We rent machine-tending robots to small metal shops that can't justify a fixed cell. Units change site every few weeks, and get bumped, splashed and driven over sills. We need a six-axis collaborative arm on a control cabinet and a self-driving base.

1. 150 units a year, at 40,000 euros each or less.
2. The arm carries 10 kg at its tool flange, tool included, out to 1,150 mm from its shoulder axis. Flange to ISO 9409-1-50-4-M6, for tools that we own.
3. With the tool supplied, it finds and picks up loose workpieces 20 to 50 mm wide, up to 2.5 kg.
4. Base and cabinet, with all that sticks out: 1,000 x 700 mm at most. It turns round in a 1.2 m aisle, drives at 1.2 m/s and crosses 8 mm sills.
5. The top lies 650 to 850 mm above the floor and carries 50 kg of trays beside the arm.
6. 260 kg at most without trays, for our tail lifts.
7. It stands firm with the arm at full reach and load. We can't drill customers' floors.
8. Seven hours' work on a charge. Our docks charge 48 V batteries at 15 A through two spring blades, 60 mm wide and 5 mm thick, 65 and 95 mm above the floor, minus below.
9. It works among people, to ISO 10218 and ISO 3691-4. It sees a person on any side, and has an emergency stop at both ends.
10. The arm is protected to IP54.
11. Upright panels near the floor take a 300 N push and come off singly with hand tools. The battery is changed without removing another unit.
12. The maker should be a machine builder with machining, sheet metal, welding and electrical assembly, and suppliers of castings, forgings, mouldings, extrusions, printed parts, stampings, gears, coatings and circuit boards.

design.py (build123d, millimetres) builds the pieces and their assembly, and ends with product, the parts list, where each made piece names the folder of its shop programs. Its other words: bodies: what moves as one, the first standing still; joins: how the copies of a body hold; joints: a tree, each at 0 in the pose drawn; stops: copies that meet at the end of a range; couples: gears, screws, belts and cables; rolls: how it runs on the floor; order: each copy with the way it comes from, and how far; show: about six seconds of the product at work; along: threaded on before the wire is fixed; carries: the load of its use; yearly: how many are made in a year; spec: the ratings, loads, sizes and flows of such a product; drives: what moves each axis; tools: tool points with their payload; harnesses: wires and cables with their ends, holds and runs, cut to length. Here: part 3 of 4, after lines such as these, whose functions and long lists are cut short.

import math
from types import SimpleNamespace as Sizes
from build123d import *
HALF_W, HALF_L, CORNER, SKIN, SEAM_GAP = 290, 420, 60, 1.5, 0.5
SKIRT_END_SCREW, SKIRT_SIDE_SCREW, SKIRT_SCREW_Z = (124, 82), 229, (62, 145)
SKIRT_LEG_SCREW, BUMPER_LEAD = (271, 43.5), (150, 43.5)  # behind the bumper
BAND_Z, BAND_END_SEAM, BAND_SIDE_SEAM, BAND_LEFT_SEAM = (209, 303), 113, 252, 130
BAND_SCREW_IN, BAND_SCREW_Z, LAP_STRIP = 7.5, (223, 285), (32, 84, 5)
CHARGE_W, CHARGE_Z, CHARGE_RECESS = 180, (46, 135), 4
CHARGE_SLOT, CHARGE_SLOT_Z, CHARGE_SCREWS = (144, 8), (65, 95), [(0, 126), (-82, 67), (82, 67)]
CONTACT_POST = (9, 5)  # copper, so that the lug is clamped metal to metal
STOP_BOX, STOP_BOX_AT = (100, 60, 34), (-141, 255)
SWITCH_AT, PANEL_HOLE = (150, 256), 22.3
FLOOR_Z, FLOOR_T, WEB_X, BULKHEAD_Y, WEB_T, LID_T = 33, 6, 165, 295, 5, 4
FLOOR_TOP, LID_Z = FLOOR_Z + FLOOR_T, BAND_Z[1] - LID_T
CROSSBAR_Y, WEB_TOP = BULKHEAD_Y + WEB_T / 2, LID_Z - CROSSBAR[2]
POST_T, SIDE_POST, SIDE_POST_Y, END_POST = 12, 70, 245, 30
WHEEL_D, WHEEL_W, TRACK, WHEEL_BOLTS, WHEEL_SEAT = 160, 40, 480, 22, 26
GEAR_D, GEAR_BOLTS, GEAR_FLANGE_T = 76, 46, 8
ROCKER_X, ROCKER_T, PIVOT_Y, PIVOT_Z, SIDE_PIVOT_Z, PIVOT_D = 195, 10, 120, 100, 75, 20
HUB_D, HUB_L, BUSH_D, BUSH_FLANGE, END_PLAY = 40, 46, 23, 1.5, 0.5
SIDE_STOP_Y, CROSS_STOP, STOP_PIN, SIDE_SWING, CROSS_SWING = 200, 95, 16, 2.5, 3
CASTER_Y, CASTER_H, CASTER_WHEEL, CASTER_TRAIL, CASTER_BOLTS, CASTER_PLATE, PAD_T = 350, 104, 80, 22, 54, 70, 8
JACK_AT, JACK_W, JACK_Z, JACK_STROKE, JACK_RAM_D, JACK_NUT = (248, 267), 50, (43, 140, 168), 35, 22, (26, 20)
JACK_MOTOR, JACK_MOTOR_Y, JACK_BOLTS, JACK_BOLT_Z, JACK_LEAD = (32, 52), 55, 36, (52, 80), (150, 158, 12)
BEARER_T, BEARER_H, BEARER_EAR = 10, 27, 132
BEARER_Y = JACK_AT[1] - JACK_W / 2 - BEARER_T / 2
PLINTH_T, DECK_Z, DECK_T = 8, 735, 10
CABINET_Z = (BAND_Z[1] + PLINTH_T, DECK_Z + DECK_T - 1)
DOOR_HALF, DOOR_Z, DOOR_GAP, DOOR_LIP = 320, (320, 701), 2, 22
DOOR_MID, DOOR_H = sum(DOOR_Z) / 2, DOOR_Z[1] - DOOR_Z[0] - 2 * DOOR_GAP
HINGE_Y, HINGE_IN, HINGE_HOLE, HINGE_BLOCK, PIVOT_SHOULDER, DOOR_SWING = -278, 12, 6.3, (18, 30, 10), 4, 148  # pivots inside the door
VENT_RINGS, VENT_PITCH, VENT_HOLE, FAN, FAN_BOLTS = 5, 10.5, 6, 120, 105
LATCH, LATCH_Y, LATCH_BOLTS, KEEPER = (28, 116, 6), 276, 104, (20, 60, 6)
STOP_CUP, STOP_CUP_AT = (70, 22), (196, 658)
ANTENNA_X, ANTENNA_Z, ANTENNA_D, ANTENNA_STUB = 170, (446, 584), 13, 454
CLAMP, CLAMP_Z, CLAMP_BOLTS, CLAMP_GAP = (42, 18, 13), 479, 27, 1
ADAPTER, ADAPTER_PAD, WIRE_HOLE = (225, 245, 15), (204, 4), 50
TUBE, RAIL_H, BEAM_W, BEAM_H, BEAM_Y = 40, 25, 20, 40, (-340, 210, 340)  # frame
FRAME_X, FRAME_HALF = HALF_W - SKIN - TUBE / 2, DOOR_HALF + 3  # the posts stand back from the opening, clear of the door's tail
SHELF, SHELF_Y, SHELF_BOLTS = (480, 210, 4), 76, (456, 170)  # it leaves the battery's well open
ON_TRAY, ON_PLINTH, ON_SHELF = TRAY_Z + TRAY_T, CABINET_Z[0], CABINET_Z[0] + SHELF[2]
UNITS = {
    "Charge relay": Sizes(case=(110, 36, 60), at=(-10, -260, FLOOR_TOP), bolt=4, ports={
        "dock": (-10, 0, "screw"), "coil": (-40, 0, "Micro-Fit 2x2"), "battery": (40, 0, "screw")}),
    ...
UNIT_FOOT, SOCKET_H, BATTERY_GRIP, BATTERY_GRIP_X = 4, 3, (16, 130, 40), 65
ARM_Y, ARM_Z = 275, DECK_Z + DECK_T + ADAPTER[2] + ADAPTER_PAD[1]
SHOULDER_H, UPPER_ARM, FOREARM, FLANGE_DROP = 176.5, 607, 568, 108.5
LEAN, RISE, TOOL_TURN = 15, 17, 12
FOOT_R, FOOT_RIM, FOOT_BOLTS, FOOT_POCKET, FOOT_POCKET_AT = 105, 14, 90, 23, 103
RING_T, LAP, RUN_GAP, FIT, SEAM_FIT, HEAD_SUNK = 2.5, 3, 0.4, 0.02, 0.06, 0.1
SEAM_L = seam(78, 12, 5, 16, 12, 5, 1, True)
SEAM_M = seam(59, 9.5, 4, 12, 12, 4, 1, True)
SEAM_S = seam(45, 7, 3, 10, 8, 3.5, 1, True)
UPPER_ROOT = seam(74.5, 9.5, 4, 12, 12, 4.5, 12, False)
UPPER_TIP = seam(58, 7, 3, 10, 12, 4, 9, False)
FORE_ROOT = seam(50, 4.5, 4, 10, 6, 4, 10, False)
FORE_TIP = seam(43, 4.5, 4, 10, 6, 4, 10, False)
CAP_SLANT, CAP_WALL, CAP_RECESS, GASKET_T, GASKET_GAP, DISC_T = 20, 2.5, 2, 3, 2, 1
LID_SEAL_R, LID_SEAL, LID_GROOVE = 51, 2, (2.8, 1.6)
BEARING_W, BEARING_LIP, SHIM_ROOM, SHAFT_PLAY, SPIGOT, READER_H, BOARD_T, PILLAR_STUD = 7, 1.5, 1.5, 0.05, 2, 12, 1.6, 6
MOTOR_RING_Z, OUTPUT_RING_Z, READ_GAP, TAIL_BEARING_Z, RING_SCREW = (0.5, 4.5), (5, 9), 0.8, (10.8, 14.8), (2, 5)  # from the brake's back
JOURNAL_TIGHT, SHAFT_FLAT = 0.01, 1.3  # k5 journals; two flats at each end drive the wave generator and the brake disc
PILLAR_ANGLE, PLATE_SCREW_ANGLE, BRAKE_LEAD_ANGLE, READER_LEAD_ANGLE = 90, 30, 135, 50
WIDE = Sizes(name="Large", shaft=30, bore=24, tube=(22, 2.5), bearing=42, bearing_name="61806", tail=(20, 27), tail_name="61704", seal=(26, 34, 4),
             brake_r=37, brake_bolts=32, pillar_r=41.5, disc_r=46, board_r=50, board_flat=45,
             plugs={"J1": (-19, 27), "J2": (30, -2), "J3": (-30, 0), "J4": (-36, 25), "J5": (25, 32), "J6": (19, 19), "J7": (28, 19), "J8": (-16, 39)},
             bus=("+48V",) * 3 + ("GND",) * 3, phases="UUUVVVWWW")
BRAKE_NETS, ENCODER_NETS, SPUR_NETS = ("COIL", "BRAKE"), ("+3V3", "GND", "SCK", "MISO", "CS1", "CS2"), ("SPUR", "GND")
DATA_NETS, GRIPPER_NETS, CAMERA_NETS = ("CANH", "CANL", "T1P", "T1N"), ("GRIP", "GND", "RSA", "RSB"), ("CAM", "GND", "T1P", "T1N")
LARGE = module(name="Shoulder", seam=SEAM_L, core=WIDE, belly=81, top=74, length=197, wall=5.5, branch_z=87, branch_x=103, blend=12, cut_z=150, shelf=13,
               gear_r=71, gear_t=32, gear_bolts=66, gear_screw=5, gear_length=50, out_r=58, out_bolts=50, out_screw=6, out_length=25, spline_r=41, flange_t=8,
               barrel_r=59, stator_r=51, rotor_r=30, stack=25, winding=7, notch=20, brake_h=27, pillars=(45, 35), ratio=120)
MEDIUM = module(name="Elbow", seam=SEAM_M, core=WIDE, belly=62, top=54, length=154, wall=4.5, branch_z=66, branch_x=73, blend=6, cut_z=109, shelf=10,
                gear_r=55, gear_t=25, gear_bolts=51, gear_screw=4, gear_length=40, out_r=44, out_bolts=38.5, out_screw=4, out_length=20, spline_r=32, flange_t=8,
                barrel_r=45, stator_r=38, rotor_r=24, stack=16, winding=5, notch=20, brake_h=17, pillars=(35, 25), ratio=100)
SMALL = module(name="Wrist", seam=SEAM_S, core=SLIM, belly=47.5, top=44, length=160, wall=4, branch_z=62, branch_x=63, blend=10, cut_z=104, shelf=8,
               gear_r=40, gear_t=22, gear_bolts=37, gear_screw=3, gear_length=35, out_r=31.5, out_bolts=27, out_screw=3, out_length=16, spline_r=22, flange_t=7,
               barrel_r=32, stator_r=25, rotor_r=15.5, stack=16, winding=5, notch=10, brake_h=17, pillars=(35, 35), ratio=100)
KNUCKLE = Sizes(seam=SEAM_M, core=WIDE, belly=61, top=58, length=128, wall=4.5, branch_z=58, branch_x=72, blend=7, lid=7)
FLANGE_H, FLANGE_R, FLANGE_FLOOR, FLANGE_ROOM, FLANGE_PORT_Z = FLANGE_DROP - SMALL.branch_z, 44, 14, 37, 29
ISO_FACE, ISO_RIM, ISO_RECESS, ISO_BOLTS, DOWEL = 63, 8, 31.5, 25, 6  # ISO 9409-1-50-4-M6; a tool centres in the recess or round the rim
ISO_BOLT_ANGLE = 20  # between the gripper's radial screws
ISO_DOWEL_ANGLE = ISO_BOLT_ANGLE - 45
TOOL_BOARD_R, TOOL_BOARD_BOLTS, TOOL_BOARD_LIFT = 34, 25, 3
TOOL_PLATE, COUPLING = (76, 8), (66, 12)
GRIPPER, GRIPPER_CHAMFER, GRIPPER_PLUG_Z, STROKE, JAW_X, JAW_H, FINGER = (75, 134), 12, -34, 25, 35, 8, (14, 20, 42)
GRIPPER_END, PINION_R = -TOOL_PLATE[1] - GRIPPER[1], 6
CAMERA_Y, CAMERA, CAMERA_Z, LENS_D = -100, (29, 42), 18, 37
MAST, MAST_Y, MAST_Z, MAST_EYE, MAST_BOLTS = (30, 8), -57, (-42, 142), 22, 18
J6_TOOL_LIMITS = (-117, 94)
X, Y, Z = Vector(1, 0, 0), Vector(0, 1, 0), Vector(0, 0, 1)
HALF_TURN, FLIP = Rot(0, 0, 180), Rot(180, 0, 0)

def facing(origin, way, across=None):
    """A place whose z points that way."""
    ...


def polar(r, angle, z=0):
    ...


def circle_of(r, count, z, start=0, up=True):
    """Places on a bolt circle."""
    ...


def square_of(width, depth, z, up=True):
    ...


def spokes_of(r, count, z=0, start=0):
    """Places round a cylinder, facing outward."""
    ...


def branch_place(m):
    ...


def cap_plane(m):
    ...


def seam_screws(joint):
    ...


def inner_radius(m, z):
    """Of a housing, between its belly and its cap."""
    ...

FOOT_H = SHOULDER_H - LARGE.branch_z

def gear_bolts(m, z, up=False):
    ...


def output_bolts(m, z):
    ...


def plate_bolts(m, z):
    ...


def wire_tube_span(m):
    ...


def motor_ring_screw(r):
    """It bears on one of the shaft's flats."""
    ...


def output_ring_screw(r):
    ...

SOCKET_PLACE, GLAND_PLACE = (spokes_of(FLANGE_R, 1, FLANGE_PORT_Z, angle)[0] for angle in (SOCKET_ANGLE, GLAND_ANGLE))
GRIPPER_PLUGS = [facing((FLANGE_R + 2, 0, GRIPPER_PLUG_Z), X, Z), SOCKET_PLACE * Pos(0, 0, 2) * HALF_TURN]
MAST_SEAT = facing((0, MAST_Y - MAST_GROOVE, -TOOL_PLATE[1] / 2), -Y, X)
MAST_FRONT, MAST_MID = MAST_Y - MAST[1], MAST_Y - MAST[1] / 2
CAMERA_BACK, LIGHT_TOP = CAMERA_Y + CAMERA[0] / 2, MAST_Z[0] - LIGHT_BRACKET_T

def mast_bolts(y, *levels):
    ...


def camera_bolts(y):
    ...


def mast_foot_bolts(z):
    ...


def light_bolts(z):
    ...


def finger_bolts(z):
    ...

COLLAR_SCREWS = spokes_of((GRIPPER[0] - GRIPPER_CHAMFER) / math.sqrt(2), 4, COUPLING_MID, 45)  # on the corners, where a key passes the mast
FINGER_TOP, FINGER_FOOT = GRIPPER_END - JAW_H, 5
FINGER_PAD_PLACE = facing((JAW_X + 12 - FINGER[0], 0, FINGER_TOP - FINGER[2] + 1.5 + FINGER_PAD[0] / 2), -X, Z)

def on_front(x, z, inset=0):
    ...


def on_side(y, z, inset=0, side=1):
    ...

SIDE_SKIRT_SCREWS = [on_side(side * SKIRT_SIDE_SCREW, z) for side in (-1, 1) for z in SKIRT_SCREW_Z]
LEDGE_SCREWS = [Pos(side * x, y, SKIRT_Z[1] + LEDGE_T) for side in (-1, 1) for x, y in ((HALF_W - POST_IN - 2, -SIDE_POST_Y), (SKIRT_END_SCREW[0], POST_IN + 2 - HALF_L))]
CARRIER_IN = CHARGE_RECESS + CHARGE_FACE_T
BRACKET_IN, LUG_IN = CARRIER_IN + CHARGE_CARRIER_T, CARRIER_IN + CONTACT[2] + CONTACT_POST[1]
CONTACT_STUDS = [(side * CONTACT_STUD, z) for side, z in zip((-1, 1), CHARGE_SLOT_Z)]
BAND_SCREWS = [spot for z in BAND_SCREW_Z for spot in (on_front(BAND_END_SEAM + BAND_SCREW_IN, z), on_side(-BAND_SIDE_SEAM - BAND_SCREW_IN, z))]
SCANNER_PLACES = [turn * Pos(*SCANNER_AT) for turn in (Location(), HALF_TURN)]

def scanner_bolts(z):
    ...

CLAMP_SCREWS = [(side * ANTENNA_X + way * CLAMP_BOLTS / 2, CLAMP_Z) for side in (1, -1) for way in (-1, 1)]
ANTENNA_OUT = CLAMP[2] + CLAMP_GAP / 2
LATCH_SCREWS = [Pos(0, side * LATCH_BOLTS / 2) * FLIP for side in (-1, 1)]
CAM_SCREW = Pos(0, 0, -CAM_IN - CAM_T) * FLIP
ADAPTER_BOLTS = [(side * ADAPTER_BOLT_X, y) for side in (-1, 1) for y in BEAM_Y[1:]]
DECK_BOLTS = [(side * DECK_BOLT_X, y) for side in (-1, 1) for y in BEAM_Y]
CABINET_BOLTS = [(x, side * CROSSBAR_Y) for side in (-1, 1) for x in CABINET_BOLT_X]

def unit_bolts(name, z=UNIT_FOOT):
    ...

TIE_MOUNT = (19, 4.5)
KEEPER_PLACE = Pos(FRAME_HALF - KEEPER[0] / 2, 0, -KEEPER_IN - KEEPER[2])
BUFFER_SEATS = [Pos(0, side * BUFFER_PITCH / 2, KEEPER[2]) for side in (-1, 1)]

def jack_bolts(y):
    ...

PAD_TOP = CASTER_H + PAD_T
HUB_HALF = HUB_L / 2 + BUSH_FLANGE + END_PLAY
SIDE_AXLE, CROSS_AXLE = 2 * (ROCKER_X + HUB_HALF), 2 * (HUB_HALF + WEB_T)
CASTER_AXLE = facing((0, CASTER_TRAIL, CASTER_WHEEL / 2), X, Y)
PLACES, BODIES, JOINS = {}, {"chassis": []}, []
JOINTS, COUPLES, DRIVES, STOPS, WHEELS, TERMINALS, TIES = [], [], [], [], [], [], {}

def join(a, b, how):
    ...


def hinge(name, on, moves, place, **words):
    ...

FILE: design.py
class Bench:
    """A sub-assembly: places and ways are given in its own frame."""

    def __init__(self, name, body, frame=Location()):
        self.name, self.body, self.frame, self.steps, self.groups = name, body, frame, [], []

    def way(self, way):
        return (self.frame * Pos(way)).position - self.frame.position

    def copy(self, piece, place=Location(), body=None):
        PLACES.setdefault(piece, []).append(self.frame * place)
        name = f"{piece}-{len(PLACES[piece])}"
        BODIES.setdefault(body or self.body, []).append(name)
        return name

    def step(self, names, way=Z, travel=60, **words):
        self.steps.append({"put": list(names), **(words or ({"from": self.way(way), "travel": travel} if self.steps else {}))})

    def put(self, piece, place=Location(), way=Z, travel=60, body=None, **joined):
        name = self.copy(piece, place, body)
        self.step([name], way, travel)
        for how, others in joined.items():
            for other in [others] if isinstance(others, str) else others:
                join(name, other, how)
        return name

    def screws(self, piece, places, travel=60, body=None):
        """Fasteners, each along its own axis; those that come from one side go in together."""
        sides, names = {}, [self.copy(piece, place, body) for place in places]
        for name, place in zip(names, places):
            sides.setdefault(tuple(round(v, 6) for v in Plane(place).z_dir), []).append(name)
        for way, together in sides.items():
            self.step(together, Vector(way), travel)
        return names

    def take(self, other, way=Z, travel=60, **words):
        self.groups += other.groups + [{"group": other.name, "steps": other.steps}]
        self.step(["@" + other.name], way, travel, **words)


HERE = Location()
ENDS, CORNERS = (HERE, HALF_TURN), ((1, -1), (-1, -1), (-1, 1), (1, 1))


def turned_way(turn, way):
    return (turn * Pos(way)).position


def stick_mounts(bench, host, out, along, way_in=(), **mounts):
    """Tie mounts on one face: each has its place in the product and the diameter of its bundle."""
    names = [bench.copy("Tie mount", bench.frame.inverse() * facing(at, out, along)) for at, _ in mounts.values()]
    bench.step(names, turned_way(Rot(bench.frame.inverse().orientation), out), 12, **({"path": [out * 40, *way_in]} if way_in else {}))
    for name, (label, (at, bundle)) in zip(names, mounts.items()):
        join(name, host, "glue")
        TIES[label.replace("_", " ")] = {"tie": name, "at": Vector(at) + out * (TIE_MOUNT[1] + bundle / 2), "along": along}


# ---------------------------------------------------------------- chassis
def weld_chassis():
    jig = Bench("chassis", "chassis")
    floor = jig.put("Floor plate")
    bearers = [jig.put("Jack bearer", turn * facing((0, BEARER_T / 2 - BEARER_Y, 0), -Y, X), weld=floor) for turn in ENDS]
    webs = [jig.put("Web", facing((x, 0, 0), X, Y), weld=[floor, *bearers]) for x in (WEB_X, -WEB_X - WEB_T)]
    jig.put("Tray", way=Y, travel=300, weld=webs)
    for y in (-BULKHEAD_Y, BULKHEAD_Y + WEB_T):
        bulkhead = jig.put("Bulkhead", facing((0, y, 0), -Y, X), travel=300, weld=[floor, *webs])
        jig.put("Crossbar", Pos(0, y - WEB_T / 2, WEB_TOP), weld=[bulkhead, *webs])
    for y in (-HUB_HALF, HUB_HALF + WEB_T):
        jig.put("Pivot lug", facing((0, y - CASTER_Y, 0), -Y, X), travel=300, weld=floor)
    jig.put("Charging bracket", travel=300, weld=floor)
    for turn in ENDS:
        for side in (-1, 1):
            jig.put("End post", turn * Pos(side * SKIRT_END_SCREW[0], SKIN - HALF_L), travel=300, weld=floor)
            jig.put("Side post", turn * Pos(HALF_W - SKIN, side * SIDE_POST_Y) * Rot(0, 0, 90), travel=300, weld=floor)
    return jig


def fit_caster(bench, x, y):
    at, name = Pos(x, y), f"caster {len(PLACES.get('Caster plate', [])) + 1}"
    parts = [bench.copy("Caster plate", at), bench.copy("Caster fork", at, name + " fork"), bench.copy("Caster wheel", at * CASTER_AXLE, name + " wheel")]
    bench.step(parts, -Z, 120)
    bench.screws("Cap screw M6x16", [at * spot for spot in square_of(CASTER_BOLTS, CASTER_BOLTS, PAD_TOP)])
    hinge(name + " swivel", bench.body, name + " fork", at * Pos(0, 0, CASTER_H - 14))
    hinge(name + " roll", name + " fork", name + " wheel", at * CASTER_AXLE)
    WHEELS.append([name + " roll", parts[2]])


def build_rocker(name, piece, place, pivot, casters, swing):
    """A rocker plate with its hub, pads, bushes and casters."""
    bench, axis = Bench(name, name), Plane(pivot).z_dir
    plate = bench.put(piece, place)
    hub = bench.put("Rocker hub", pivot, axis, weld=plate)
    for x, y in casters:
        bench.put("Caster pad", Pos(x, y), -Z, 100, weld=plate)
    for side in (-1, 1):
        bench.put("Rocker bush", facing(pivot.position + axis * (side * HUB_L / 2), axis * side), axis * side, press=hub)
    for x, y in casters:
        fit_caster(bench, x, y)
    bench.range = [-swing, swing]
    hinge(name, "chassis", name, pivot, range=bench.range, holds_by="load")
    return bench


def fit_rocker_stop(line, rocker, middle, inward, hole_in, way):
    pin = line.put("Dowel 16x35", facing(middle - inward * (ROCKER_T / 2), inward), way, 130, body=rocker.body, press=BODIES[rocker.body][0])
    STOPS.extend({"joint": rocker.name, "at": end, "between": [pin, hole_in]} for end in rocker.range)


def motor_place(side):
    return facing((side * (ROCKER_X + ROCKER_T / 2), 0, WHEEL_D / 2), X * side, Y * side)


def fit_wheel_drive(line, name, side):
    axle, rocker, turning = motor_place(side), name + " rocker", name + " wheel"
    motor = [line.copy("Wheel motor", axle, rocker), line.copy("Wheel motor output", axle, turning)]
    line.step(motor, X * side, 260)
    line.screws("Cap screw M6x16", [axle * spot for spot in circle_of(GEAR_BOLTS, 6, GEAR_FLANGE_T)], body=rocker)
    wheel = line.put("Drive wheel", axle, X * side, 80, body=turning)
    line.screws("Cap screw M6x16", [axle * spot for spot in circle_of(WHEEL_BOLTS, 6, WHEEL_SEAT + 8)], body=turning)
    hinge(turning, rocker, turning, facing((axle * Pos(0, 0, 14)).position, X))
    # 1.27 N m at 3,350 rpm through 20:1 gives 1.4 m/s
    DRIVES.append({"joint": turning, "by": motor, "rated": 23, "peak": 65, "speed": 1000, "brake": True})
    WHEELS.append([turning, wheel])


def jack_place(side, end):
    return Pos(side * JACK_AT[0], end * JACK_AT[1]) * ENDS[end < 0]


def fit_jack(line, k, side, end):
    place, name = jack_place(side, end), f"jack {k}"
    jack = [line.copy("Jack", place), line.copy("Jack ram", place, name)]
    line.step(jack, path=[Z * 95, Y * (end * -110), X * (side * 120)])
    line.screws("Cap screw M6x25", [place * spot for spot in jack_bolts(-JACK_W / 2 - BEARER_T)])
    line.put("Jack foot", place, -Z, 30, body=name)
    line.put("Web grommet", facing((side * (WEB_X + WEB_T), end * JACK_LEAD[0], JACK_LEAD[1]), X * side), X * side, 20, press=f"Web-{1 + (side < 0)}")
    JOINTS.append({"name": name, "type": "slide", "on": "chassis", "moves": name, "range": [0, JACK_STROKE], "at": place.position + Z * (JACK_Z[0] + 15), "axis": -Z})
    DRIVES.append({"joint": name, "by": jack, "rated": 1500, "peak": 2500, "speed": 8, "brake": True})  # 40 W at 30%; the screw locks itself


def close_axle(bench, middle, length):
    for turn in (HERE, FLIP):
        end = middle * turn * Pos(0, 0, length / 2)
        bench.screws("Axle washer", [end], 15)
        bench.screws("Cap screw M8x16", [end * Pos(0, 0, 3)], 20)


def fit_unit(bench, name):
    unit = UNITS[name]
    past_the_beams = {"path": [Z * 100, -Y * 300, Z * 450]} if unit.at[2] == ON_PLINTH else {}
    bench.step([bench.copy(name, Pos(unit.at))], Z, 450, **past_the_beams)
    bench.step([bench.copy(f"Cap screw M{unit.bolt}x{unit.bolt + 4}", Pos(unit.at) * spot) for spot in unit_bolts(name)], **past_the_beams)


def fit_panel_part(bench, piece, place):
    """A 22 mm button or switch, with its ring nut behind the sheet."""
    out = Plane(place).z_dir
    bench.put(piece, place, out, 90)
    bench.put("Panel nut", place * Pos(0, 0, -SKIN) * FLIP, -out, 45)


def build_skirt(name, turn):
    bench = Bench(name.lower(), "chassis", turn)
    skirt = bench.put(name)
    for side, place in ((1, HERE), (-1, Pos(CORNER - HALF_W, CORNER - HALF_L) * Rot(0, 0, -90) * Pos(CORNER - HALF_W, HALF_L - CORNER))):
        inward = Vector(-side, 1, 0).normalized()
        diffuser = bench.put("Light diffuser", place, inward, 200, glue=skirt)
        bench.put("Light strip", place, inward, 200, glue=diffuser)
    return bench


BAND_STOP = on_front(*STOP_BOX_AT, SKIN + STOP_BOX[2])
CABINET_STOP = on_front(*STOP_CUP_AT, SKIN + STOP_CUP[1])
MAIN_SWITCH = on_side(*SWITCH_AT, side=-1)


def build_lid():
    """The base's top plate with the band, stitch welded inside; the scanners hang under it."""
    bench = Bench("lid", "chassis")
    lid = bench.put("Lid")
    front = bench.put("Front band", way=-Z, travel=100, weld=lid)
    rear = bench.put("Rear band", HALF_TURN, -Z, 100, weld=lid)
    left = bench.put("Side band", way=-Z, travel=100, weld=lid)
    middle = sum(BAND_SCREW_Z) / 2
    for turn, across, along in ((HERE, front, rear), (HALF_TURN, rear, left)):
        bench.put("Lap strip", turn * on_front(BAND_END_SEAM, middle, SKIN), -Z, 100, weld=across)
        bench.put("Lap strip", turn * on_side(-BAND_SIDE_SEAM, middle, SKIN) * HALF_TURN, -Z, 100, weld=along)
    box = bench.put("Stop box", BAND_STOP, -Z, 100, weld=front)
    bench.put("Stop box floor", BAND_STOP, -Z, 100, weld=box)
    fit_panel_part(bench, "Band stop button", BAND_STOP)
    fit_panel_part(bench, "Main switch", MAIN_SWITCH)
    for place in SCANNER_PLACES:
        bench.put("Scanner", place, -Z, 130)
        bench.screws("Sunk screw M4x12", [place * spot for spot in scanner_bolts(BAND_Z[1])])
    return bench


def build_base(line):
    line.take(weld_chassis())
    stick_mounts(line, "Web-1", -X, Y, corner_1_middle=((WEB_X, 0, 200), 5.4), battery=((WEB_X, 0, 245), 10.6),
                 scanner_middle=((WEB_X, 0, 272), 5.2), scanner_web=((WEB_X, -200, 275), 5.2))
    stick_mounts(line, "Web-2", X, Y, corner_2_middle=((-WEB_X, 0, 200), 6),
                 stop_middle=((-WEB_X, 0, 268), 4), stop_web=((-WEB_X, -200, 275), 4), switch=((-WEB_X, 20, 224), 3.2), battery_bus=((-WEB_X, 20, 246), 3.2))
    for k, (side, end) in enumerate(CORNERS, 1):
        stick_mounts(line, f"Web-{1 + (side < 0)}", -X * side, Y, **{f"corner_{k}": ((side * WEB_X, end * 255, 160), 3.6),
                                                                       f"jack_{k}": ((side * WEB_X, end * JACK_LEAD[0] + 50, 160), 4.8)})
    stick_mounts(line, "Bulkhead-1", -Y, X, charging=((-75, -BULKHEAD_Y - WEB_T, 158), 8.8))
    for k, turn in enumerate(ENDS, 1):
        stick_mounts(line, f"End post-{2 * k}", turned_way(turn, Y), Z, **{f"bumper_{k}": (turned_way(turn, (SKIRT_END_SCREW[0], SKIN + POST_T - HALF_L, 110)), 3)})
    pivot = facing((0, -CASTER_Y, PIVOT_Z), Y)
    rocker = build_rocker("cross rocker", "Cross rocker", facing((0, -CASTER_Y, 0), -Y, X), pivot, [(side * ROCKER_X, -CASTER_Y) for side in (1, -1)], CROSS_SWING)
    line.take(rocker, path=[Z * 120, -Y * 200])
    line.put("Cross axle", pivot, Y, 100)
    close_axle(line, pivot, CROSS_AXLE)
    fit_rocker_stop(line, rocker, pivot.position + X * CROSS_STOP, Y, "Pivot lug-2", Y)
    sides = [("right", 1, "Web-1"), ("left", -1, "Web-2")]
    rockers = [build_rocker(name + " rocker", "Side rocker", facing((side * ROCKER_X, 0, 0), X, Y), facing((side * ROCKER_X, PIVOT_Y, SIDE_PIVOT_Z), X),
                            [(side * ROCKER_X, CASTER_Y)], SIDE_SWING) for name, side, _ in sides]
    for rocker in rockers:
        line.take(rocker, path=[Z * 65, Y * 500])
    pivot = facing((0, PIVOT_Y, SIDE_PIVOT_Z), X)
    line.put("Side axle", pivot, X, 520)
    close_axle(line, pivot, SIDE_AXLE)
    for rocker, (_, side, web) in zip(rockers, sides):
        fit_rocker_stop(line, rocker, Vector(side * ROCKER_X, SIDE_STOP_Y, PIVOT_Z), -X * side, web, X * side)
    for k, (side, end) in enumerate(CORNERS, 1):
        fit_jack(line, k, side, end)
    for name, side, _ in sides:
        fit_wheel_drive(line, name, side)
    for name, unit in UNITS.items():
        if unit.at[2] < LID_Z:
            fit_unit(line, name)

    contacts = Bench("charging contacts", "chassis")
    contacts.put("Contact carrier")
    for turn, z in zip(ENDS[::-1], CHARGE_SLOT_Z):
        contacts.put("Charging contact", on_front(0, z, CARRIER_IN) * turn, -Y)
    TERMINALS[:] = contacts.screws("Contact post", [on_front(x, z, LUG_IN - CONTACT_POST[1]) * FLIP for x, z in CONTACT_STUDS])
    contacts.screws("Cap screw M4x10", [on_front(x, z, LUG_IN) * FLIP for x, z in CONTACT_STUDS])
    line.take(contacts, -Y)
    line.put("Charging face", way=-Y)
    line.screws("Button screw M4x16", [on_front(x, z, CHARGE_RECESS) for x, z in CHARGE_SCREWS])

    for turn, name in zip(ENDS, ("Front skirt", "Rear skirt")):
        out = turned_way(turn, -Y)
        line.take(build_skirt(name, turn), out, 180)
        line.screws("Button screw M4x10", [turn * spot for side in (-1, 1) for spot in (
            on_front(side * SKIRT_END_SCREW[0], SKIRT_END_SCREW[1]), on_side(-SKIRT_LEG_SCREW[0], SKIRT_LEG_SCREW[1], side=side))])
        line.put("Bumper", turn, out, 180, glue=name + "-1")
        line.put("Side skirt", turn, turned_way(turn, X))
        line.screws("Button screw M4x10", [turn * spot for spot in SIDE_SKIRT_SCREWS])
    for turn in ENDS:
        line.put("Ledge", turn, turned_way(turn, -Y), 440)
        line.screws("Sunk screw M3x12", [turn * spot for spot in LEDGE_SCREWS])
    line.take(build_lid(), Z, 130)
    for turn in ENDS:
        line.put("Scanner cover", turn, turned_way(turn, (X - Y).normalized()), 150)
        line.screws("Button screw M4x6", [turn * spot for spot in BAND_SCREWS])


# ---------------------------------------------------------------- cabinet
def door_place(side):
    return on_side(0, DOOR_MID, side=side)


def hinge_seats(side):
    pivot = Pos(side * (HALF_W - HINGE_IN), HINGE_Y)
    return pivot * Pos(0, 0, CABINET_Z[0]), pivot * Pos(0, 0, DECK_Z - RAIL_H) * FLIP


def weld_cabinet():
    """The frame, with the two skins stitch welded to it inside; their butt seams are welded and ground flush."""
    jig = Bench("cabinet", "chassis")
    plinth = jig.put("Plinth")
    posts = {(side, end): jig.put("Frame post", Pos(side * FRAME_X, end * (FRAME_HALF + TUBE / 2), CABINET_Z[0]), weld=plinth) for side in (1, -1) for end in (-1, 1)}
    rails = [jig.put("Frame rail", facing((side * FRAME_X, -FRAME_HALF, DECK_Z - RAIL_H / 2), Y, X * side), weld=[posts[side, -1], posts[side, 1]]) for side in (1, -1)]
    for y in BEAM_Y:
        jig.put("Deck beam", Pos(0, y, DECK_Z - BEAM_H), weld=rails if abs(y) < DOOR_HALF else [posts[side, math.copysign(1, y)] for side in (1, -1)])
    for side in (1, -1):
        jig.put("Door keeper", door_place(side) * KEEPER_PLACE, X * side, weld=posts[side, 1])
        for seat, host in zip(hinge_seats(side), (plinth, rails[side < 0])):
            jig.put("Hinge block", seat, X * side, weld=host)
    front = jig.put("Front skin", way=-Y, travel=430, weld=[posts[1, -1], posts[-1, -1], *rails])
    rear = jig.put("Rear skin", HALF_TURN, Y, 430, weld=[posts[1, 1], posts[-1, 1], front, *rails])
    for turn, skin in zip(ENDS, (front, rear)):
        cup = jig.put("Stop cup", turn * CABINET_STOP, Z, 130, weld=skin)
        jig.put("Stop cup floor", turn * CABINET_STOP, Z, 130, weld=cup)
    for turn in ENDS:
        fit_panel_part(jig, "Cabinet stop button", turn * CABINET_STOP)
    for side in (1, -1):
        jig.put("Antenna clamp", on_front(side * ANTENNA_X, CLAMP_Z), -Y)
        jig.put("Antenna", Pos(side * ANTENNA_X, -HALF_L - ANTENNA_OUT, ANTENNA_STUB), -Y)
        jig.put("Antenna clamp", on_front(side * ANTENNA_X, CLAMP_Z, -2 * ANTENNA_OUT) * FLIP, -Y)
    jig.screws("Cap screw M4x30", [on_front(x, z, 5 - 2 * ANTENNA_OUT) for x, z in CLAMP_SCREWS])
    jig.screws("Nut M4", [on_front(x, z, SKIN) * FLIP for x, z in CLAMP_SCREWS], 20)
    return jig


def hang_door(line, name, side):
    door = Bench(name + " door", name + " door", door_place(side))
    sheet = door.put("Door")
    latch = [door.copy("Latch", Pos(LATCH_Y, 0)), door.copy("Latch spindle", Pos(LATCH_Y, 0), name + " latch")]
    door.step(latch, Z, 30)
    door.screws("Button screw M3x6", [Pos(LATCH_Y, 0, -SKIN) * spot for spot in LATCH_SCREWS])
    door.put("Fan", Pos(0, 0, -SKIN), -Z)
    door.screws("Button screw M3x10", square_of(FAN_BOLTS, FAN_BOLTS, 0))
    k, inside = len(PLACES["Door"]), side * (HALF_W - SKIN)
    stick_mounts(door, sheet, -X * side, Y, **{f"door_{k}": ((inside, -180, DOOR_MID + 40), 3.2)})
    stick_mounts(door, sheet, -X * side, Z, **{f"hinge_{k}": ((inside, HINGE_Y + 10, DOOR_MID - 30), 3.2)})
    stick_mounts(line, "Plinth-1", Z, Y, **{f"sill_{k}": ((side * 254, -190, CABINET_Z[0]), 3.2)})
    buffers = line.screws("Door buffer", [door.frame * KEEPER_PLACE * seat for seat in BUFFER_SEATS])
    for buffer in buffers:
        join(buffer, f"Door keeper-{k}", "press")
    line.take(door, X * side, 80)
    pivot = Pos(side * (HALF_W - HINGE_IN), HINGE_Y)
    seats = [seat * Pos(0, 0, HINGE_BLOCK[2]) for seat in hinge_seats(side)]
    line.step([line.copy("Door spacer", seats[0])], path=[-X * side * 25, Z * 40, -X * side * 40, Z * 500])
    for seat in seats:
        line.step([line.copy("Door pivot", seat * Pos(0, 0, PIVOT_SHOULDER))], path=[Plane(seat).z_dir * 40, -X * side * 60, Z * 500])
    for piece, place in (("Latch cam", HERE), ("Cam washer", CAM_SCREW), ("Cap screw M4x8", CAM_SCREW * Pos(0, 0, 1))):
        line.step([line.copy(piece, door.frame * Pos(LATCH_Y, 0) * place, name + " latch")], path=[-X * side * 70, Z * 300])
    hinge(door.body, "chassis", door.body, facing(pivot.position + Z * DOOR_MID, -Z * side), range=[0, DOOR_SWING], after={name + " latch": 90})
    hinge(name + " latch", door.body, name + " latch", door.frame * Pos(LATCH_Y, 0), range=[0, 90], holds_by=latch)
    STOPS.append({"joint": door.body, "at": 0, "between": [sheet, buffers[0]]})

def build_cabinet(line):
    line.take(weld_cabinet())
    line.screws("Cap screw M8x25", [Pos(x, y, CABINET_Z[0]) for x, y in CABINET_BOLTS])
    for name in ("Vision computer", "Gateway"):
        fit_unit(line, name)
    line.put("Shelf", travel=440)
    line.screws("Cap screw M5x10", [Pos(0, SHELF_Y) * spot for spot in square_of(*SHELF_BOLTS, ON_SHELF)])
    fit_unit(line, "Arm controller")
    stick_mounts(line, "Shelf-1", Z, Y, shelf_rear=((206, 135, ON_SHELF), 4), shelf_front=((206, 15, ON_SHELF), 4))
    stick_mounts(line, "Plinth-1", Z, Y, plinth=((228, -200, ON_PLINTH), 4))
    back = SHELF_Y + UNITS["Arm controller"].case[1] / 2
    stick_mounts(line, "Arm controller-1", Y, Z, arm_feed=((70, back, 420), 10.6), arm_stop=((-60, back, 420), 4), arm_logic=((115, back, 420), 3.6))
    for k, (side, host) in enumerate(((1, "Frame post-1"), (-1, "Frame post-4")), 1):
        stick_mounts(line, "Arm controller-1", X * side, Z, **{f"fan_{k}": ((side * UNITS["Arm controller"].case[0] / 2, -8, 420), 2.7)})
        post = (side * (FRAME_X - TUBE / 2), -side * (FRAME_HALF + TUBE / 2))
        stick_mounts(line, host, -X * side, Z, (Y * (side * 60), Z * 450), **{f"post_{k}_low": ((*post, 400), 4), f"post_{k}_high": ((*post, 590), 4)})
    roof = DECK_Z - BEAM_H
    stick_mounts(line, "Deck beam-1", -Z, Y, (Y * 80, Z * 200), roof_1_front=((130, BEAM_Y[0], roof), 2.7), roof_2_front=((-130, BEAM_Y[0], roof), 2.7))
    stick_mounts(line, "Deck beam-2", -Z, Y, (-Y * 80, Z * 200), deck=((0, BEAM_Y[1], roof), 6.3),
                 roof_1_rear=((170, BEAM_Y[1], roof), 2.7), roof_2_rear=((120, BEAM_Y[1], roof), 2.7))
    hang_door(line, "right", 1)
    hang_door(line, "left", -1)
    line.put("Deck", Pos(0, 0, DECK_Z))
    line.screws("Sunk screw M6x20", [Pos(x, y, DECK_Z + DECK_T) for x, y in DECK_BOLTS])
    adapter = line.put("Adapter plate", Pos(0, ARM_Y, DECK_Z + DECK_T))
    line.screws("Cap screw M8x35", [Pos(x, y, DECK_Z + DECK_T + ADAPTER[2] - 8.5) for x, y in ADAPTER_BOLTS])
    for dowel in line.screws("Dowel 6x18", [Pos(0, ARM_Y) * spot for spot in circle_of(FOOT_BOLTS, 2, ARM_Z - 11)]):
        join(dowel, adapter, "press")


# ---------------------------------------------------------------- arm
UPPER_WAY, FORE_WAY = turned_way(Rot(-LEAN, 0, 0), Z), turned_way(Rot(-RISE, 0, 0), -Y)
SHOULDER = Vector(-LARGE.branch_x - LARGE.branch_z, ARM_Y, ARM_Z + SHOULDER_H)
ELBOW = SHOULDER + UPPER_WAY * UPPER_ARM + X * MEDIUM.branch_z
WRIST = ELBOW + FORE_WAY * FOREARM + X * (KNUCKLE.branch_z - SMALL.branch_z - SMALL.branch_x)
HAND = WRIST - Y * (SMALL.branch_z + SMALL.branch_x)
TOOL = Pos(HAND - Z * FLANGE_DROP) * Rot(0, 0, TOOL_TURN)
ELBOW_BENT = LEAN + 90 - RISE


def axis(name, m, housing, frame, across, bodies, fixed, zero, reach, speed, torques):
    """across: x of the output side; bodies: before and after the joint; fixed: which of them the housing belongs to; zero: the joint's angle as drawn."""
    return Sizes(name=name, m=m, housing=housing, frame=frame, on=bodies[0], moves=bodies[1], case=bodies[fixed], output=bodies[1 - fixed],
                 clocked=frame.inverse() * facing(frame.position, Plane(frame).z_dir, across),
                 range=[-reach - zero, reach - zero], speed=speed, rated=torques[0], peak=torques[1])


# Rated torque is the motor's times the ratio at 75% efficiency, or the reducer's limit for average torque if that is lower; the peak is the reducer's limit
AXES = [
    axis("J1", LARGE, "Base housing", facing((0, ARM_Y, ARM_Z + FOOT_H), Z, -X), X, ("chassis", "shoulder"), 1, 0, 360, 120, (280, 459)),
    axis("J2", LARGE, "Shoulder housing", facing(SHOULDER + X * LARGE.branch_z, -X, UPPER_WAY), Z, ("shoulder", "upper arm"), 1, LEAN, 360, 120, (280, 459)),
    axis("J3", MEDIUM, "Elbow housing", facing(ELBOW, -X, -UPPER_WAY), FORE_WAY, ("upper arm", "forearm"), 0, -ELBOW_BENT, 160, 180, (135, 204)),
    axis("J4", SMALL, "Forearm housing", facing(WRIST + X * SMALL.branch_x, X, -FORE_WAY), Y, ("forearm", "wrist"), 0, RISE, 360, 180, (41, 70)),
    axis("J5", SMALL, "Wrist housing", facing(WRIST - Y * SMALL.branch_z, Y, X), Z, ("wrist", "hand"), 0, 0, 360, 180, (41, 70)),
    axis("J6", SMALL, "Wrist housing", facing(HAND - Z * SMALL.branch_z, Z, Y), Plane(TOOL).x_dir, ("hand", "tool"), 0, TOOL_TURN, 360, 180, (41, 70)),
]


def build_joint(a):
    """One servo module, as far as its drive board."""
    m, c, size, rotor = a.m, a.m.core, a.m.name, a.name + " rotor"
    spindle = Bench(rotor, rotor, a.frame)
    shaft = spindle.put(size + " rotor shaft")
    magnets = spindle.put(size + " rotor", travel=90, glue=shaft)
    for z, way in ((m.wall_z - BEARING_W, -Z), (m.plate_z - SPIGOT, Z)):
        inner = spindle.copy(c.name + " bearing inner", Pos(0, 0, z))
        spindle.step([inner, spindle.copy(c.name + " bearing outer", Pos(0, 0, z), a.case)], way)
        join(inner, shaft, "press")

    motor = Bench(a.name + " motor", a.case, a.frame)
    carrier = motor.put(size + " motor carrier")
    a.stator = motor.put(size + " stator", glue=carrier)
    motor.take(spindle, travel=100)
    motor.put(c.name + " bearing shim", Pos(0, 0, m.plate_z - SPIGOT + BEARING_W))
    motor.put(size + " bearing plate")
    motor.screws("Cap screw M3x16", plate_bolts(m, m.brake_z))
    a.brake, disc = motor.copy(size + " brake", Pos(0, 0, m.brake_z)), motor.copy(size + " brake disc", Pos(0, 0, m.brake_z), rotor)
    motor.step([a.brake, disc])
    motor.put(c.name + " motor code ring", Pos(0, 0, m.encoder_z), body=rotor)
    motor.screws("Set screw M2x5", [Pos(0, 0, m.encoder_z) * spot for spot in motor_ring_screw(c.shaft / 2 - SHAFT_FLAT + RING_SCREW[1])], 20, rotor)

    output = Bench(a.name + " output", a.output, a.frame * a.clocked)
    flange = output.put(size + " output flange")
    output.put(c.name + " shaft seal", Pos(0, 0, m.seal_z), press=flange)
    tube = output.put(size + " wire tube", press=flange)
    a.grommets = [output.put(c.name + " grommet", Pos(0, 0, m.seam.floor) * FLIP, -Z, press=tube)]

    bench = Bench(a.name, a.case, a.frame)
    bench.put(a.housing)
    bench.take(motor, -Z, 160)
    gear = [bench.copy(size + " reducer case"), bench.copy(size + " reducer output", a.clocked, a.output), bench.copy(size + " wave generator", body=rotor)]
    bench.step(gear, -Z)
    join(gear[2], shaft, "glue")  # retaining compound takes up the play on the flats, and the axial thrust
    bench.screws(f"Cap screw M{m.gear_screw}x{m.gear_length}", gear_bolts(m, m.gear_z), 80)
    bench.take(output, -Z, 160)
    bench.screws(f"Cap screw M{m.out_screw}x{m.out_length}", [a.clocked * spot for spot in output_bolts(m, m.seam.floor + m.out_screw + 0.5)], body=a.output)
    bench.put(c.name + " output code ring", Pos(0, 0, m.encoder_z), body=a.output)
    bench.screws("Set screw M2x5", [Pos(0, 0, m.encoder_z) * spot for spot in output_ring_screw(c.tail[0] / 2 + RING_SCREW[1])], 20, a.output)
    a.reader = bench.put(c.name + " encoder reader", Pos(0, 0, m.encoder_z))
    tail = [bench.copy(f"{c.name} tail bearing {ring}", Pos(0, 0, m.encoder_z + TAIL_BEARING_Z[0]), body) for ring, body in (("inner", a.output), ("outer", a.case))]
    bench.step(tail)
    join(tail[1], a.reader, "press")
    bench.screws(f"Cap screw M3x{m.brake_h + READER_H + 6}", circle_of(c.brake_bolts, 3, m.encoder_z + READER_H))
    a.grommets.append(bench.put(c.name + " grommet", Pos(0, 0, wire_tube_span(m)[1]), body=a.output, press=tube))
    bench.screws(f"Pillar M3x{m.pillars[0]}", circle_of(c.pillar_r, 3, m.brake_z, PILLAR_ANGLE), 90)
    a.board = bench.put(c.name + " drive board", Pos(0, 0, m.board_z))
    a.cap_pillars = bench.screws(f"Pillar M3x{m.pillars[1]}", circle_of(c.pillar_r, 3, m.board_z + BOARD_T, PILLAR_ANGLE))

    hinge(a.name, a.on, a.moves, a.frame * Pos(0, 0, m.gear_z + m.gear_t / 2), range=a.range)
    hinge(rotor, a.case, rotor, a.frame * Pos(0, 0, m.stack_z))
    # The flexspline stands with the housing and the circular spline drives, so the motor makes one turn more than the ratio
    COUPLES.append({"follows": rotor, "drive": a.name, "ratio": (m.ratio + 1) * (1 if a.case == a.on else -1), "between": [gear[2], gear[a.case == a.on]], "unit": True})
    DRIVES.append({"joint": a.name, "by": [a.stator, magnets], "rated": a.rated, "peak": a.peak, "speed": a.speed, "brake": True})
    return bench


def close_seam(bench, ring, joint, place, body, member, bonded=False):
    """The radial screws of a seam, and the blue ring that is stretched over them. In a bonded seam they are headless, and pin it in shear."""
    fastener = f"{'Set' if bonded else 'Sunk'} screw M{joint.screw}x{joint.length}"
    bench.screws(fastener, [place * spot * Pos(0, 0, -HEAD_SUNK) for spot in seam_screws(joint)], body=body)
    name = bench.copy(ring, place, body)
    bench.step([name], in_place="opened")  # the ring is endless: it waits on the housing and is stretched into its seat
    join(name, member, "press")


def close_cap(line, a):
    m, out = a.m, Plane(a.frame).z_dir
    line.put(m.name + " cap gasket", a.frame * cap_plane(m).location, out, 120, a.case, glue=a.shell)
    cap = line.put(m.name + " cap", a.frame, out, 120, a.case)
    line.screws("Button screw M3x10", [a.frame * spot for spot in circle_of(m.core.pillar_r, 3, m.boss_z + 3, PILLAR_ANGLE)], body=a.case)
    line.put(m.core.name + " cap disc", a.frame * Pos(0, 0, m.length - CAP_RECESS), out, body=a.case, glue=cap)  # on peel-off tape, over the screws


def build_arm(line):
    j1, j2, j3, j4, j5, j6 = AXES

    def fit_joint(a, way):
        line.take(build_joint(a), way, 40)
        a.shell = f"{a.housing}-{len(PLACES[a.housing])}"

    def close_branch(a, ring, joint, bonded=False):
        close_seam(line, ring, joint, a.frame * branch_place(a.m), a.case, a.shell, bonded)

    foot = line.put("Foot", Pos(0, ARM_Y, ARM_Z))
    line.screws("Cap screw M8x30", [Pos(0, ARM_Y) * spot for spot in circle_of(FOOT_BOLTS, 4, ARM_Z + FOOT_RIM + 1, 45)], 120)
    fit_joint(j1, Z)
    close_seam(line, "Shoulder ring", SEAM_L, j1.frame, "chassis", foot)
    fit_joint(j2, -X)
    close_branch(j1, "Shoulder ring", SEAM_L)
    line.put("Upper arm", j2.frame * branch_place(LARGE), UPPER_WAY, body="upper arm")
    close_branch(j2, "Upper root ring", UPPER_ROOT)
    fit_joint(j3, UPPER_WAY)
    close_branch(j3, "Upper tip ring", UPPER_TIP)

    place = facing(ELBOW, X, FORE_WAY)
    knuckle = line.put("Elbow knuckle", place, X, body="forearm")
    close_seam(line, "Elbow ring", SEAM_M, place * FLIP, "forearm", knuckle)
    forearm = line.put("Forearm", place * branch_place(KNUCKLE), FORE_WAY, body="forearm", glue=knuckle)
    close_seam(line, "Fore root ring", FORE_ROOT, place * branch_place(KNUCKLE), "forearm", knuckle, bonded=True)
    fit_joint(j4, FORE_WAY)
    join(j4.shell, forearm, "glue")
    close_branch(j4, "Fore tip ring", FORE_TIP, bonded=True)
    fit_joint(j5, -X)
    close_branch(j5, "Wrist ring", SEAM_S)
    fit_joint(j6, -Y)
    close_branch(j6, "Wrist ring", SEAM_S)

    flange = Bench("tool flange", "tool", TOOL)
    cup = flange.put("Tool flange")
    flange.screws("Tool socket", [SOCKET_PLACE])
    flange.screws("Socket nut", [SOCKET_PLACE])
    flange.screws("Tool gland", [GLAND_PLACE])
    flange.screws("Board spacer", circle_of(TOOL_BOARD_BOLTS, 2, FLANGE_FLOOR, 90))
    flange.put("Tool board", Pos(0, 0, FLANGE_FLOOR + TOOL_BOARD_LIFT))
    flange.screws("Button screw M3x10", circle_of(TOOL_BOARD_BOLTS, 2, FLANGE_FLOOR + TOOL_BOARD_LIFT + BOARD_T, 90))
    line.take(flange, -Z)
    close_seam(line, "Wrist ring", SEAM_S, TOOL * Pos(0, 0, FLANGE_H), "tool", cup)

    for a in AXES:
        close_cap(line, a)
    line.put("Lid seal", place * Pos(0, 0, KNUCKLE.length - KNUCKLE.lid + LID_GROOVE[1] / 2), X, body="forearm")
    lid = line.put("Knuckle lid", place, X, body="forearm")
    line.screws("Button screw M3x10", [place * spot for spot in circle_of(WIDE.pillar_r, 3, KNUCKLE.length - KNUCKLE.lid + 3, PILLAR_ANGLE)], body="forearm")
    line.put("Large cap disc", place * Pos(0, 0, KNUCKLE.length - CAP_RECESS), X, body="forearm", glue=lid)


def build_tool(line):
    tool = Bench("tool", "tool", TOOL)
    tool.steps, tool.groups = line.steps, line.groups
    pinned = Bench("tool plate", "tool", TOOL)  # the pin comes off with the plate, and leaves the flange free for other tools
    plate = pinned.put("Tool plate")
    pinned.put("Dowel 6x14", Pos(polar(ISO_BOLTS, ISO_DOWEL_ANGLE, -7.5)), press=plate)
    tool.take(pinned, -Z)
    tool.put("Gripper coupling", way=-Z)
    tool.screws("Cap screw M6x25", circle_of(ISO_BOLTS, 4, 7 - TOOL_PLATE[1] - COUPLING[1], ISO_BOLT_ANGLE, up=False))
    gripper = tool.copy("Gripper")
    jaws = [tool.copy("Gripper jaw", turn, f"finger {k}") for k, turn in enumerate(ENDS, 1)]
    pinion = tool.copy("Gripper pinion", body="gripper pinion")
    tool.step([gripper, pinion, *jaws], -Z)
    tool.screws("Sunk screw M4x20", COLLAR_SCREWS)
    for k, turn in enumerate(ENDS, 1):
        finger = tool.put("Finger", turn, -Z, body=f"finger {k}")
        tool.screws("Button screw M3x10", [turn * spot for spot in finger_bolts(FINGER_TOP - FINGER_FOOT)], body=f"finger {k}")
        tool.put("Finger pad", turn * FINGER_PAD_PLACE, turned_way(turn, -X), 20, body=f"finger {k}", glue=finger)
        JOINTS.append({"name": f"finger {k}", "type": "slide", "on": "tool", "moves": f"finger {k}", "range": [0, STROKE],
                       "at": (TOOL * turn * Pos(JAW_X - 4, 0, GRIPPER_END + 5)).position, "axis": tool.way(turned_way(turn, -X))})
    hinge("gripper pinion", "tool", "gripper pinion", TOOL * Pos(0, 0, GRIPPER_END + 15))
    COUPLES.append({"follows": "gripper pinion", "drive": "finger 1", "ratio": math.degrees(1 / PINION_R), "between": [pinion, jaws[0]], "unit": True})
    COUPLES.append({"follows": "finger 2", "drive": "gripper pinion", "ratio": math.radians(PINION_R), "between": [jaws[1], pinion], "unit": True})
    DRIVES.append({"joint": "finger 1", "by": [gripper, jaws[0]], "rated": 140, "peak": 140, "speed": 50, "brake": True})
    tool.screws("Angled plug", GRIPPER_PLUGS)

    eye = Bench("camera", "tool", TOOL)
    eye.put("Camera mast")
    eye.put("Camera block", way=-Y)
    eye.put("Camera", way=-Y)
    eye.screws("Cap screw M3x35", camera_bolts(MAST_Y))
    eye.put("Light bracket", way=-Z)
    eye.screws("Sunk screw M3x10", mast_foot_bolts(LIGHT_TOP))
    eye.put("Ring light", way=-Z)
    eye.screws("Button screw M4x12", light_bolts(MAST_Z[0]))
    tool.put("Dowel 4x12", MAST_SEAT * Pos(0, 0, -6.5), -Y, press=plate)
    tool.take(eye, -Y)
    tool.screws("Cap screw M4x16", mast_bolts(MAST_FRONT, -TOOL_PLATE[1] / 2))
    tool.put("Lens", Pos(0, CAMERA_Y, CAMERA_Z), -Z, 110)
    next(drive for drive in DRIVES if drive["joint"] == "J6")["limits_with_this_tool"] = J6_TOOL_LIMITS


LINE = Bench("robot", "chassis")
build_base(LINE)
build_cabinet(LINE)
build_arm(LINE)
build_tool(LINE)


# ================================================================ wiring
# 48 V, 40 A fuse, AWG10 silicone (51 A): battery, fuse block, safety contactors, then the wheel drive (30 A) and the arm controller (30 A), which
#   never run together. The main switch enables the battery's BMS, which reports charge, temperature and faults to the base controller over CAN.
# Charging, 15 A, 20 A fuse: both bars are dead until the charge relay senses the dock's voltage and the base controller closes it.
# 48 V, 30 A fuse, from the arm controller: three AWG16 and three 10 A contacts a pole, through J1's and J2's boards to J3's.
#   J2 and J3 together take 28 A at rated torque and full speed.
# 48 V, 8 A fuse on J3's board, AWG18: the three wrists. 48 V, 2 A fuse on J6's board, AWG24: the tool board. Each brake has a fuse of 0.5 A.
# 24 V, 16 A, from the converter, ahead of the contactors: base controller, arm controller's logic and fans, vision computer, gateway.
#   The base controller feeds the scanners, lights, jacks, relay and contactor coils, and the wheel drive's logic.
# 24 V, 1 A, from the tool board, a fuse each: the gripper, and the camera with its ring light.
# Each drive board steps down to 12 V for its gates, and again to 3.3 V for its logic and encoders.
# Each joint's motor, brake and two encoders hang on its own drive board by their leads; the large motors (26 A peak) have three wires and contacts to a phase.
# A twisted star quad runs from board to board: one pair is the drives' CAN, the other the camera's 100BASE-T1 to the vision computer.
#   The gripper has an RS-485 line of its own from the tool board. Power and data are fine-stranded, and held on both sides of each joint.
# The wheel drive runs both wheel motors, with a motor cable and a cable for encoder and brake each.
# A scanner calls a protective stop: arm and wheels ramp down and stand under power, and the contactors stay in.
# The three stop buttons and the bumpers call an emergency stop: a ramp of 0.6 s at most, then torque off on two channels to arm controller and
#   wheel drive, and each contactor is dropped by an output of its own. Their mirror contacts must close before a reset. The controllers stay alive.
# The arm controller runs the two fans: the right one blows in, the left one out.
# Free lengths between the ends and ties of each harness
CUT_LIST = {
    "Battery lead": [165, 125], "Contactor feed": [155], "Converter feed": [90], "Wheel drive feed": [135], "Controller feed": [120],
    "Contactor coils": [130], "Wheel stop lead": [90], "Wheel bus": [80], "Battery bus": [245, 185], "Charge feed": [245], "Right motor cable": [290],
    "Right feedback cable": [315], "Left motor cable": [185], "Left feedback cable": [270], "Charging lead": [200, 180, 175],
    "Corner loom 1": [295, 270, 175, 115, 140, 195, 85], "Corner loom 2": [255, 270, 175, 115, 140, 280, 165],
    "Corner loom 3": [195, 175, 160, 140, 195, 90], "Corner loom 4": [260, 175, 230, 140], "Scanner cable 1": [390, 210, 190],
    "Scanner cable 2": [235], "Band stop lead": [265, 210, 150], "Main switch lead": [140, 200], "Arm feed": [245, 200], "Arm logic feed": [250, 130],
    "Arm stop lead": [240, 130], "Computer feed": [360], "Gateway feed": [295], "Front stop lead": [360, 125, 225, 195, 200, 115],
    "Rear stop lead": [340, 200, 115], "Base network": [345], "Arm network": [350], "Computer network": [195], "Antenna cable 1": [390, 570, 300],
    "Fan lead 1": [135, 250, 210, 130, 125], "Antenna cable 2": [405, 635, 300], "Fan lead 2": [135, 250, 210, 130, 125], "J1 motor": [125],
    "J1 brake": [70], "J1 encoder": [70], "J2 motor": [125], "J2 brake": [70], "J2 encoder": [70], "J3 motor": [105], "J3 brake": [70],
    "J3 encoder": [70], "J4 motor": [110], "J4 brake": [70], "J4 encoder": [70], "J5 motor": [110], "J5 brake": [70], "J5 encoder": [70],
    "J6 motor": [110], "J6 brake": [70], "J6 encoder": [70], "Base bus": [415, 42, 55, 250, 270, 400], "Shoulder bus": [335, 42, 65, 42, 55],
    "Upper arm bus": [630, 60, 75, 45, 60], "Forearm bus": [825, 26, 45, 38, 55], "Wrist bus": [255, 39, 55, 38, 55],
    "Hand bus": [255, 39, 55, 38, 55], "Tool bus": [220, 50, 55, 41, 75], "Tool socket leads": [33], "Camera lead": [40, 75], "Gripper lead": [125],
    "Ring light lead": [79],
}
HARNESSES = []
COLOURS = {"+48V": "red", "+24V": "orange", "+5V": "red", "+3V3": "red", "GND": "black", "CANH": "yellow", "CANL": "green", "U": "brown", "V": "grey", "W": "blue"}
SIGNAL_COLOURS = ("white", "brown", "green", "yellow", "grey", "pink", "blue", "violet")
SUPPLY_48, SUPPLY_24 = ("+48V", "GND"), ("+24V", "GND")


def spots(frame, *points):
    return [(frame * Pos(point)).position for point in points]


def end_at(on, by, place, **words):
    """The plug comes out along the place's z, and its pins run along x."""
    return {"on": on, "by": by, "at": place.position, "out": Plane(place).z_dir, "row": Plane(place).x_dir, **words}


def port(name, socket):
    unit = UNITS[name]
    x, y, kind = unit.ports[socket]
    place = Pos(unit.at) * Pos(x, y, unit.case[2] + SOCKET_H)
    return end_at(name + "-1", "ferrule", place, pitch=10) if kind == "screw" else end_at(name + "-1", kind, place, keyed="label and lead length")


def colour(net, pin):
    return COLOURS.get(net.rpartition(">")[2]) or SIGNAL_COLOURS[pin - 1]


def wires(nets, size, amps, a="a", b="b", pins=None):
    """Pin to pin; pins are those of the first end, if they differ."""
    return [[net, f"{a}.{pins[pin - 1] if pins else pin}", f"{b}.{pin}", f"{size} {colour(net, pin)}", amps] for pin, net in enumerate(nets, 1)]


def cable(kind, d, nets=(), amps=0.1, a="a", b="b"):
    return {"kind": kind, "d": d, "from": a, "to": b, **({"cores": [[net, str(pin), str(pin), colour(net, pin), amps] for pin, net in enumerate(nets, 1)]} if nets else {"amps": amps})}


def harness(name, after, ends, runs, conductors, **words):
    """A run names its ends and ties in turn, with the points that the fitter leads it by."""
    lengths = iter(CUT_LIST.get(name, ()))
    laid = [{"via": [entry for item in run[:-1] for entry in ((item, next(lengths, 0)) if isinstance(item, str) else (item,))] + run[-1:], **words} for run in runs]
    HARNESSES.append({"name": name, "after": after, "ends": ends, "runs": laid,
                      "holds": {item: TIES[item] for run in runs for item in run if isinstance(item, str) and item not in ends},
                      "wires": [c for c in conductors if isinstance(c, list)], "cables": [c for c in conductors if isinstance(c, dict)]})


def lead(name, after, a, b, conductors, via=(), **words):
    harness(name, after, {"a": a, "b": b}, [["a", *via, "b"]], conductors, **words)


def board_plug(a, ref, **words):
    return {"board": a.board, "ref": ref, "keyed": "label", **words}


def over_the_edge(m, ref, edge):
    """From beside the board, over its edge, to above one of its plugs."""
    plug = Vector(m.core.plugs[ref])
    return [edge + Z * m.board_z, edge + Z * (m.board_z + 16), (edge + plug) / 2 + Z * min(m.board_z + (28 if ref in ("J2", "J3") else 21), m.boss_z - 1)]


# The arm's looms: the sides of the first and the last pillar on which they are tied, and their ways down the wall when tied and when taped
TIE_SIDES, WALL_ANGLES = (270, 5), (-16, -3)


def tie_to_pillar(a, bundle, last):
    """The loom runs up one of the cap's pillars and is tied to it."""
    m, name = a.m, f"{a.name} {'branch' if last else 'tube'} side"
    at = polar(m.core.pillar_r, PILLAR_ANGLE - 120 * last, m.boss_z - m.pillars[1] / 2) + polar(3.1 + bundle / 2, TIE_SIDES[last])
    TIES[name] = {"tie": a.cap_pillars[-last], "at": spots(a.frame, at)[0], "along": Plane(a.frame).z_dir}
    return name, at


def loom_end(a, hold, way, refs, **words):
    """A loom's way from its hold onward, and its power and data plugs, each with the arch that leads to it."""
    arches = spots(a.frame, *[(Vector(hold.X, hold.Y) + Vector(a.m.core.plugs[ref])) / 2 + Z * (a.m.boss_z - 3) for ref in refs])
    return Sizes(way=way, plugs=(board_plug(a, refs[0], **words), board_plug(a, refs[1])), arches=arches)


def through_tube(a, bundle, ref, **words):
    """From the first pillar across the board, and along the axis to the output's face."""
    m, (name, tie) = a.m, tie_to_pillar(a, bundle, 0)
    way = spots(a.frame, (tie + Z * m.board_z) / 2, Z * (m.board_z + 2), Z * m.stack_z, Z * (m.seam.floor - 4))
    return loom_end(a, tie, [name, *way], (ref, "J6"), **words)


def down_to_branch(a, bundle, taped=False, **words):
    """Over the board's edge, and down beside the motor into the branch. Tape is enough where no joint follows."""
    m, angle = a.m, WALL_ANGLES[taped]
    if taped:
        z = m.cut_z + m.top * math.tan(math.radians(CAP_SLANT)) - 10
        name, hold, edge = f"{a.name} wall", polar(inner_radius(m, z) - 0.4 - bundle / 2, angle, z), []
        TIES[name] = {"by": "tape", "on": a.shell, "at": spots(a.frame, hold)[0], "along": Plane(a.frame).z_dir}
    else:
        (name, hold), edge = tie_to_pillar(a, bundle, 1), [polar(m.core.board_flat + 6, angle, m.board_z)]
    way = spots(a.frame, *edge, polar(m.barrel_r + 6, angle, m.brake_z - 2), polar(m.barrel_r + 14, angle / 2, m.branch_z + 2))
    return loom_end(a, hold, [name, *way], ("J2", "J7"), **words)


def loom(name, after, first, second, power, between=()):
    """The power wires and the data quad are laid up as one, so that they twist as one; they part at the holds."""
    ends, runs = {}, [[*first.way, *between, *second.way[::-1]]]
    for side, end in (("in", first), ("out", second)):
        for kind, plug, arch in zip(("bus", "data"), end.plugs, end.arches):
            ends[f"{kind} {side}"] = plug
            runs.append([end.way[0], arch, f"{kind} {side}"])
    harness(name, after, ends, runs, wires(*power, "bus in", "bus out") + wires(DATA_NETS, "AWG26 PTFE flex", 0.05, "data in", "data out"), cover="twisted")


def wire_joint(a):
    m, c = a.m, a.m.core
    size, amps = {"Shoulder": ("AWG16 PTFE", 5.4), "Elbow": ("AWG18 PTFE", 4), "Wrist": ("AWG20 PTFE", 4)}[m.name]
    for what, unit, r, angle, z, pitch, ref, edge, conductors in (
            ("motor", a.stator, m.stator_r - 2, 180, m.stator_top - 3, 2.1, "J3", max(c.board_flat + 4, m.barrel_r - 6), wires(c.phases, size, amps)),
            ("brake", a.brake, c.brake_r, BRAKE_LEAD_ANGLE, m.encoder_z - 3, 1.5, "J4", c.board_r + 2.2, wires(BRAKE_NETS, "AWG26 PTFE", 0.13)),
            ("encoder", a.reader, c.brake_r, READER_LEAD_ANGLE, m.encoder_z + 4, 1, "J5", c.board_r + 2.2, wires(ENCODER_NETS, "AWG28 PTFE", 0.05))):
        start = end_at(unit, "lead", a.frame * spokes_of(r, 1, z, angle)[0], pitch=pitch)
        beside = [polar(m.barrel_r + 5, angle, m.brake_z - 2)] * (what == "motor")
        lead(f"{a.name} {what}", unit, start, board_plug(a, ref, after=a.board), conductors, spots(a.frame, *beside, *over_the_edge(m, ref, polar(edge, angle))))
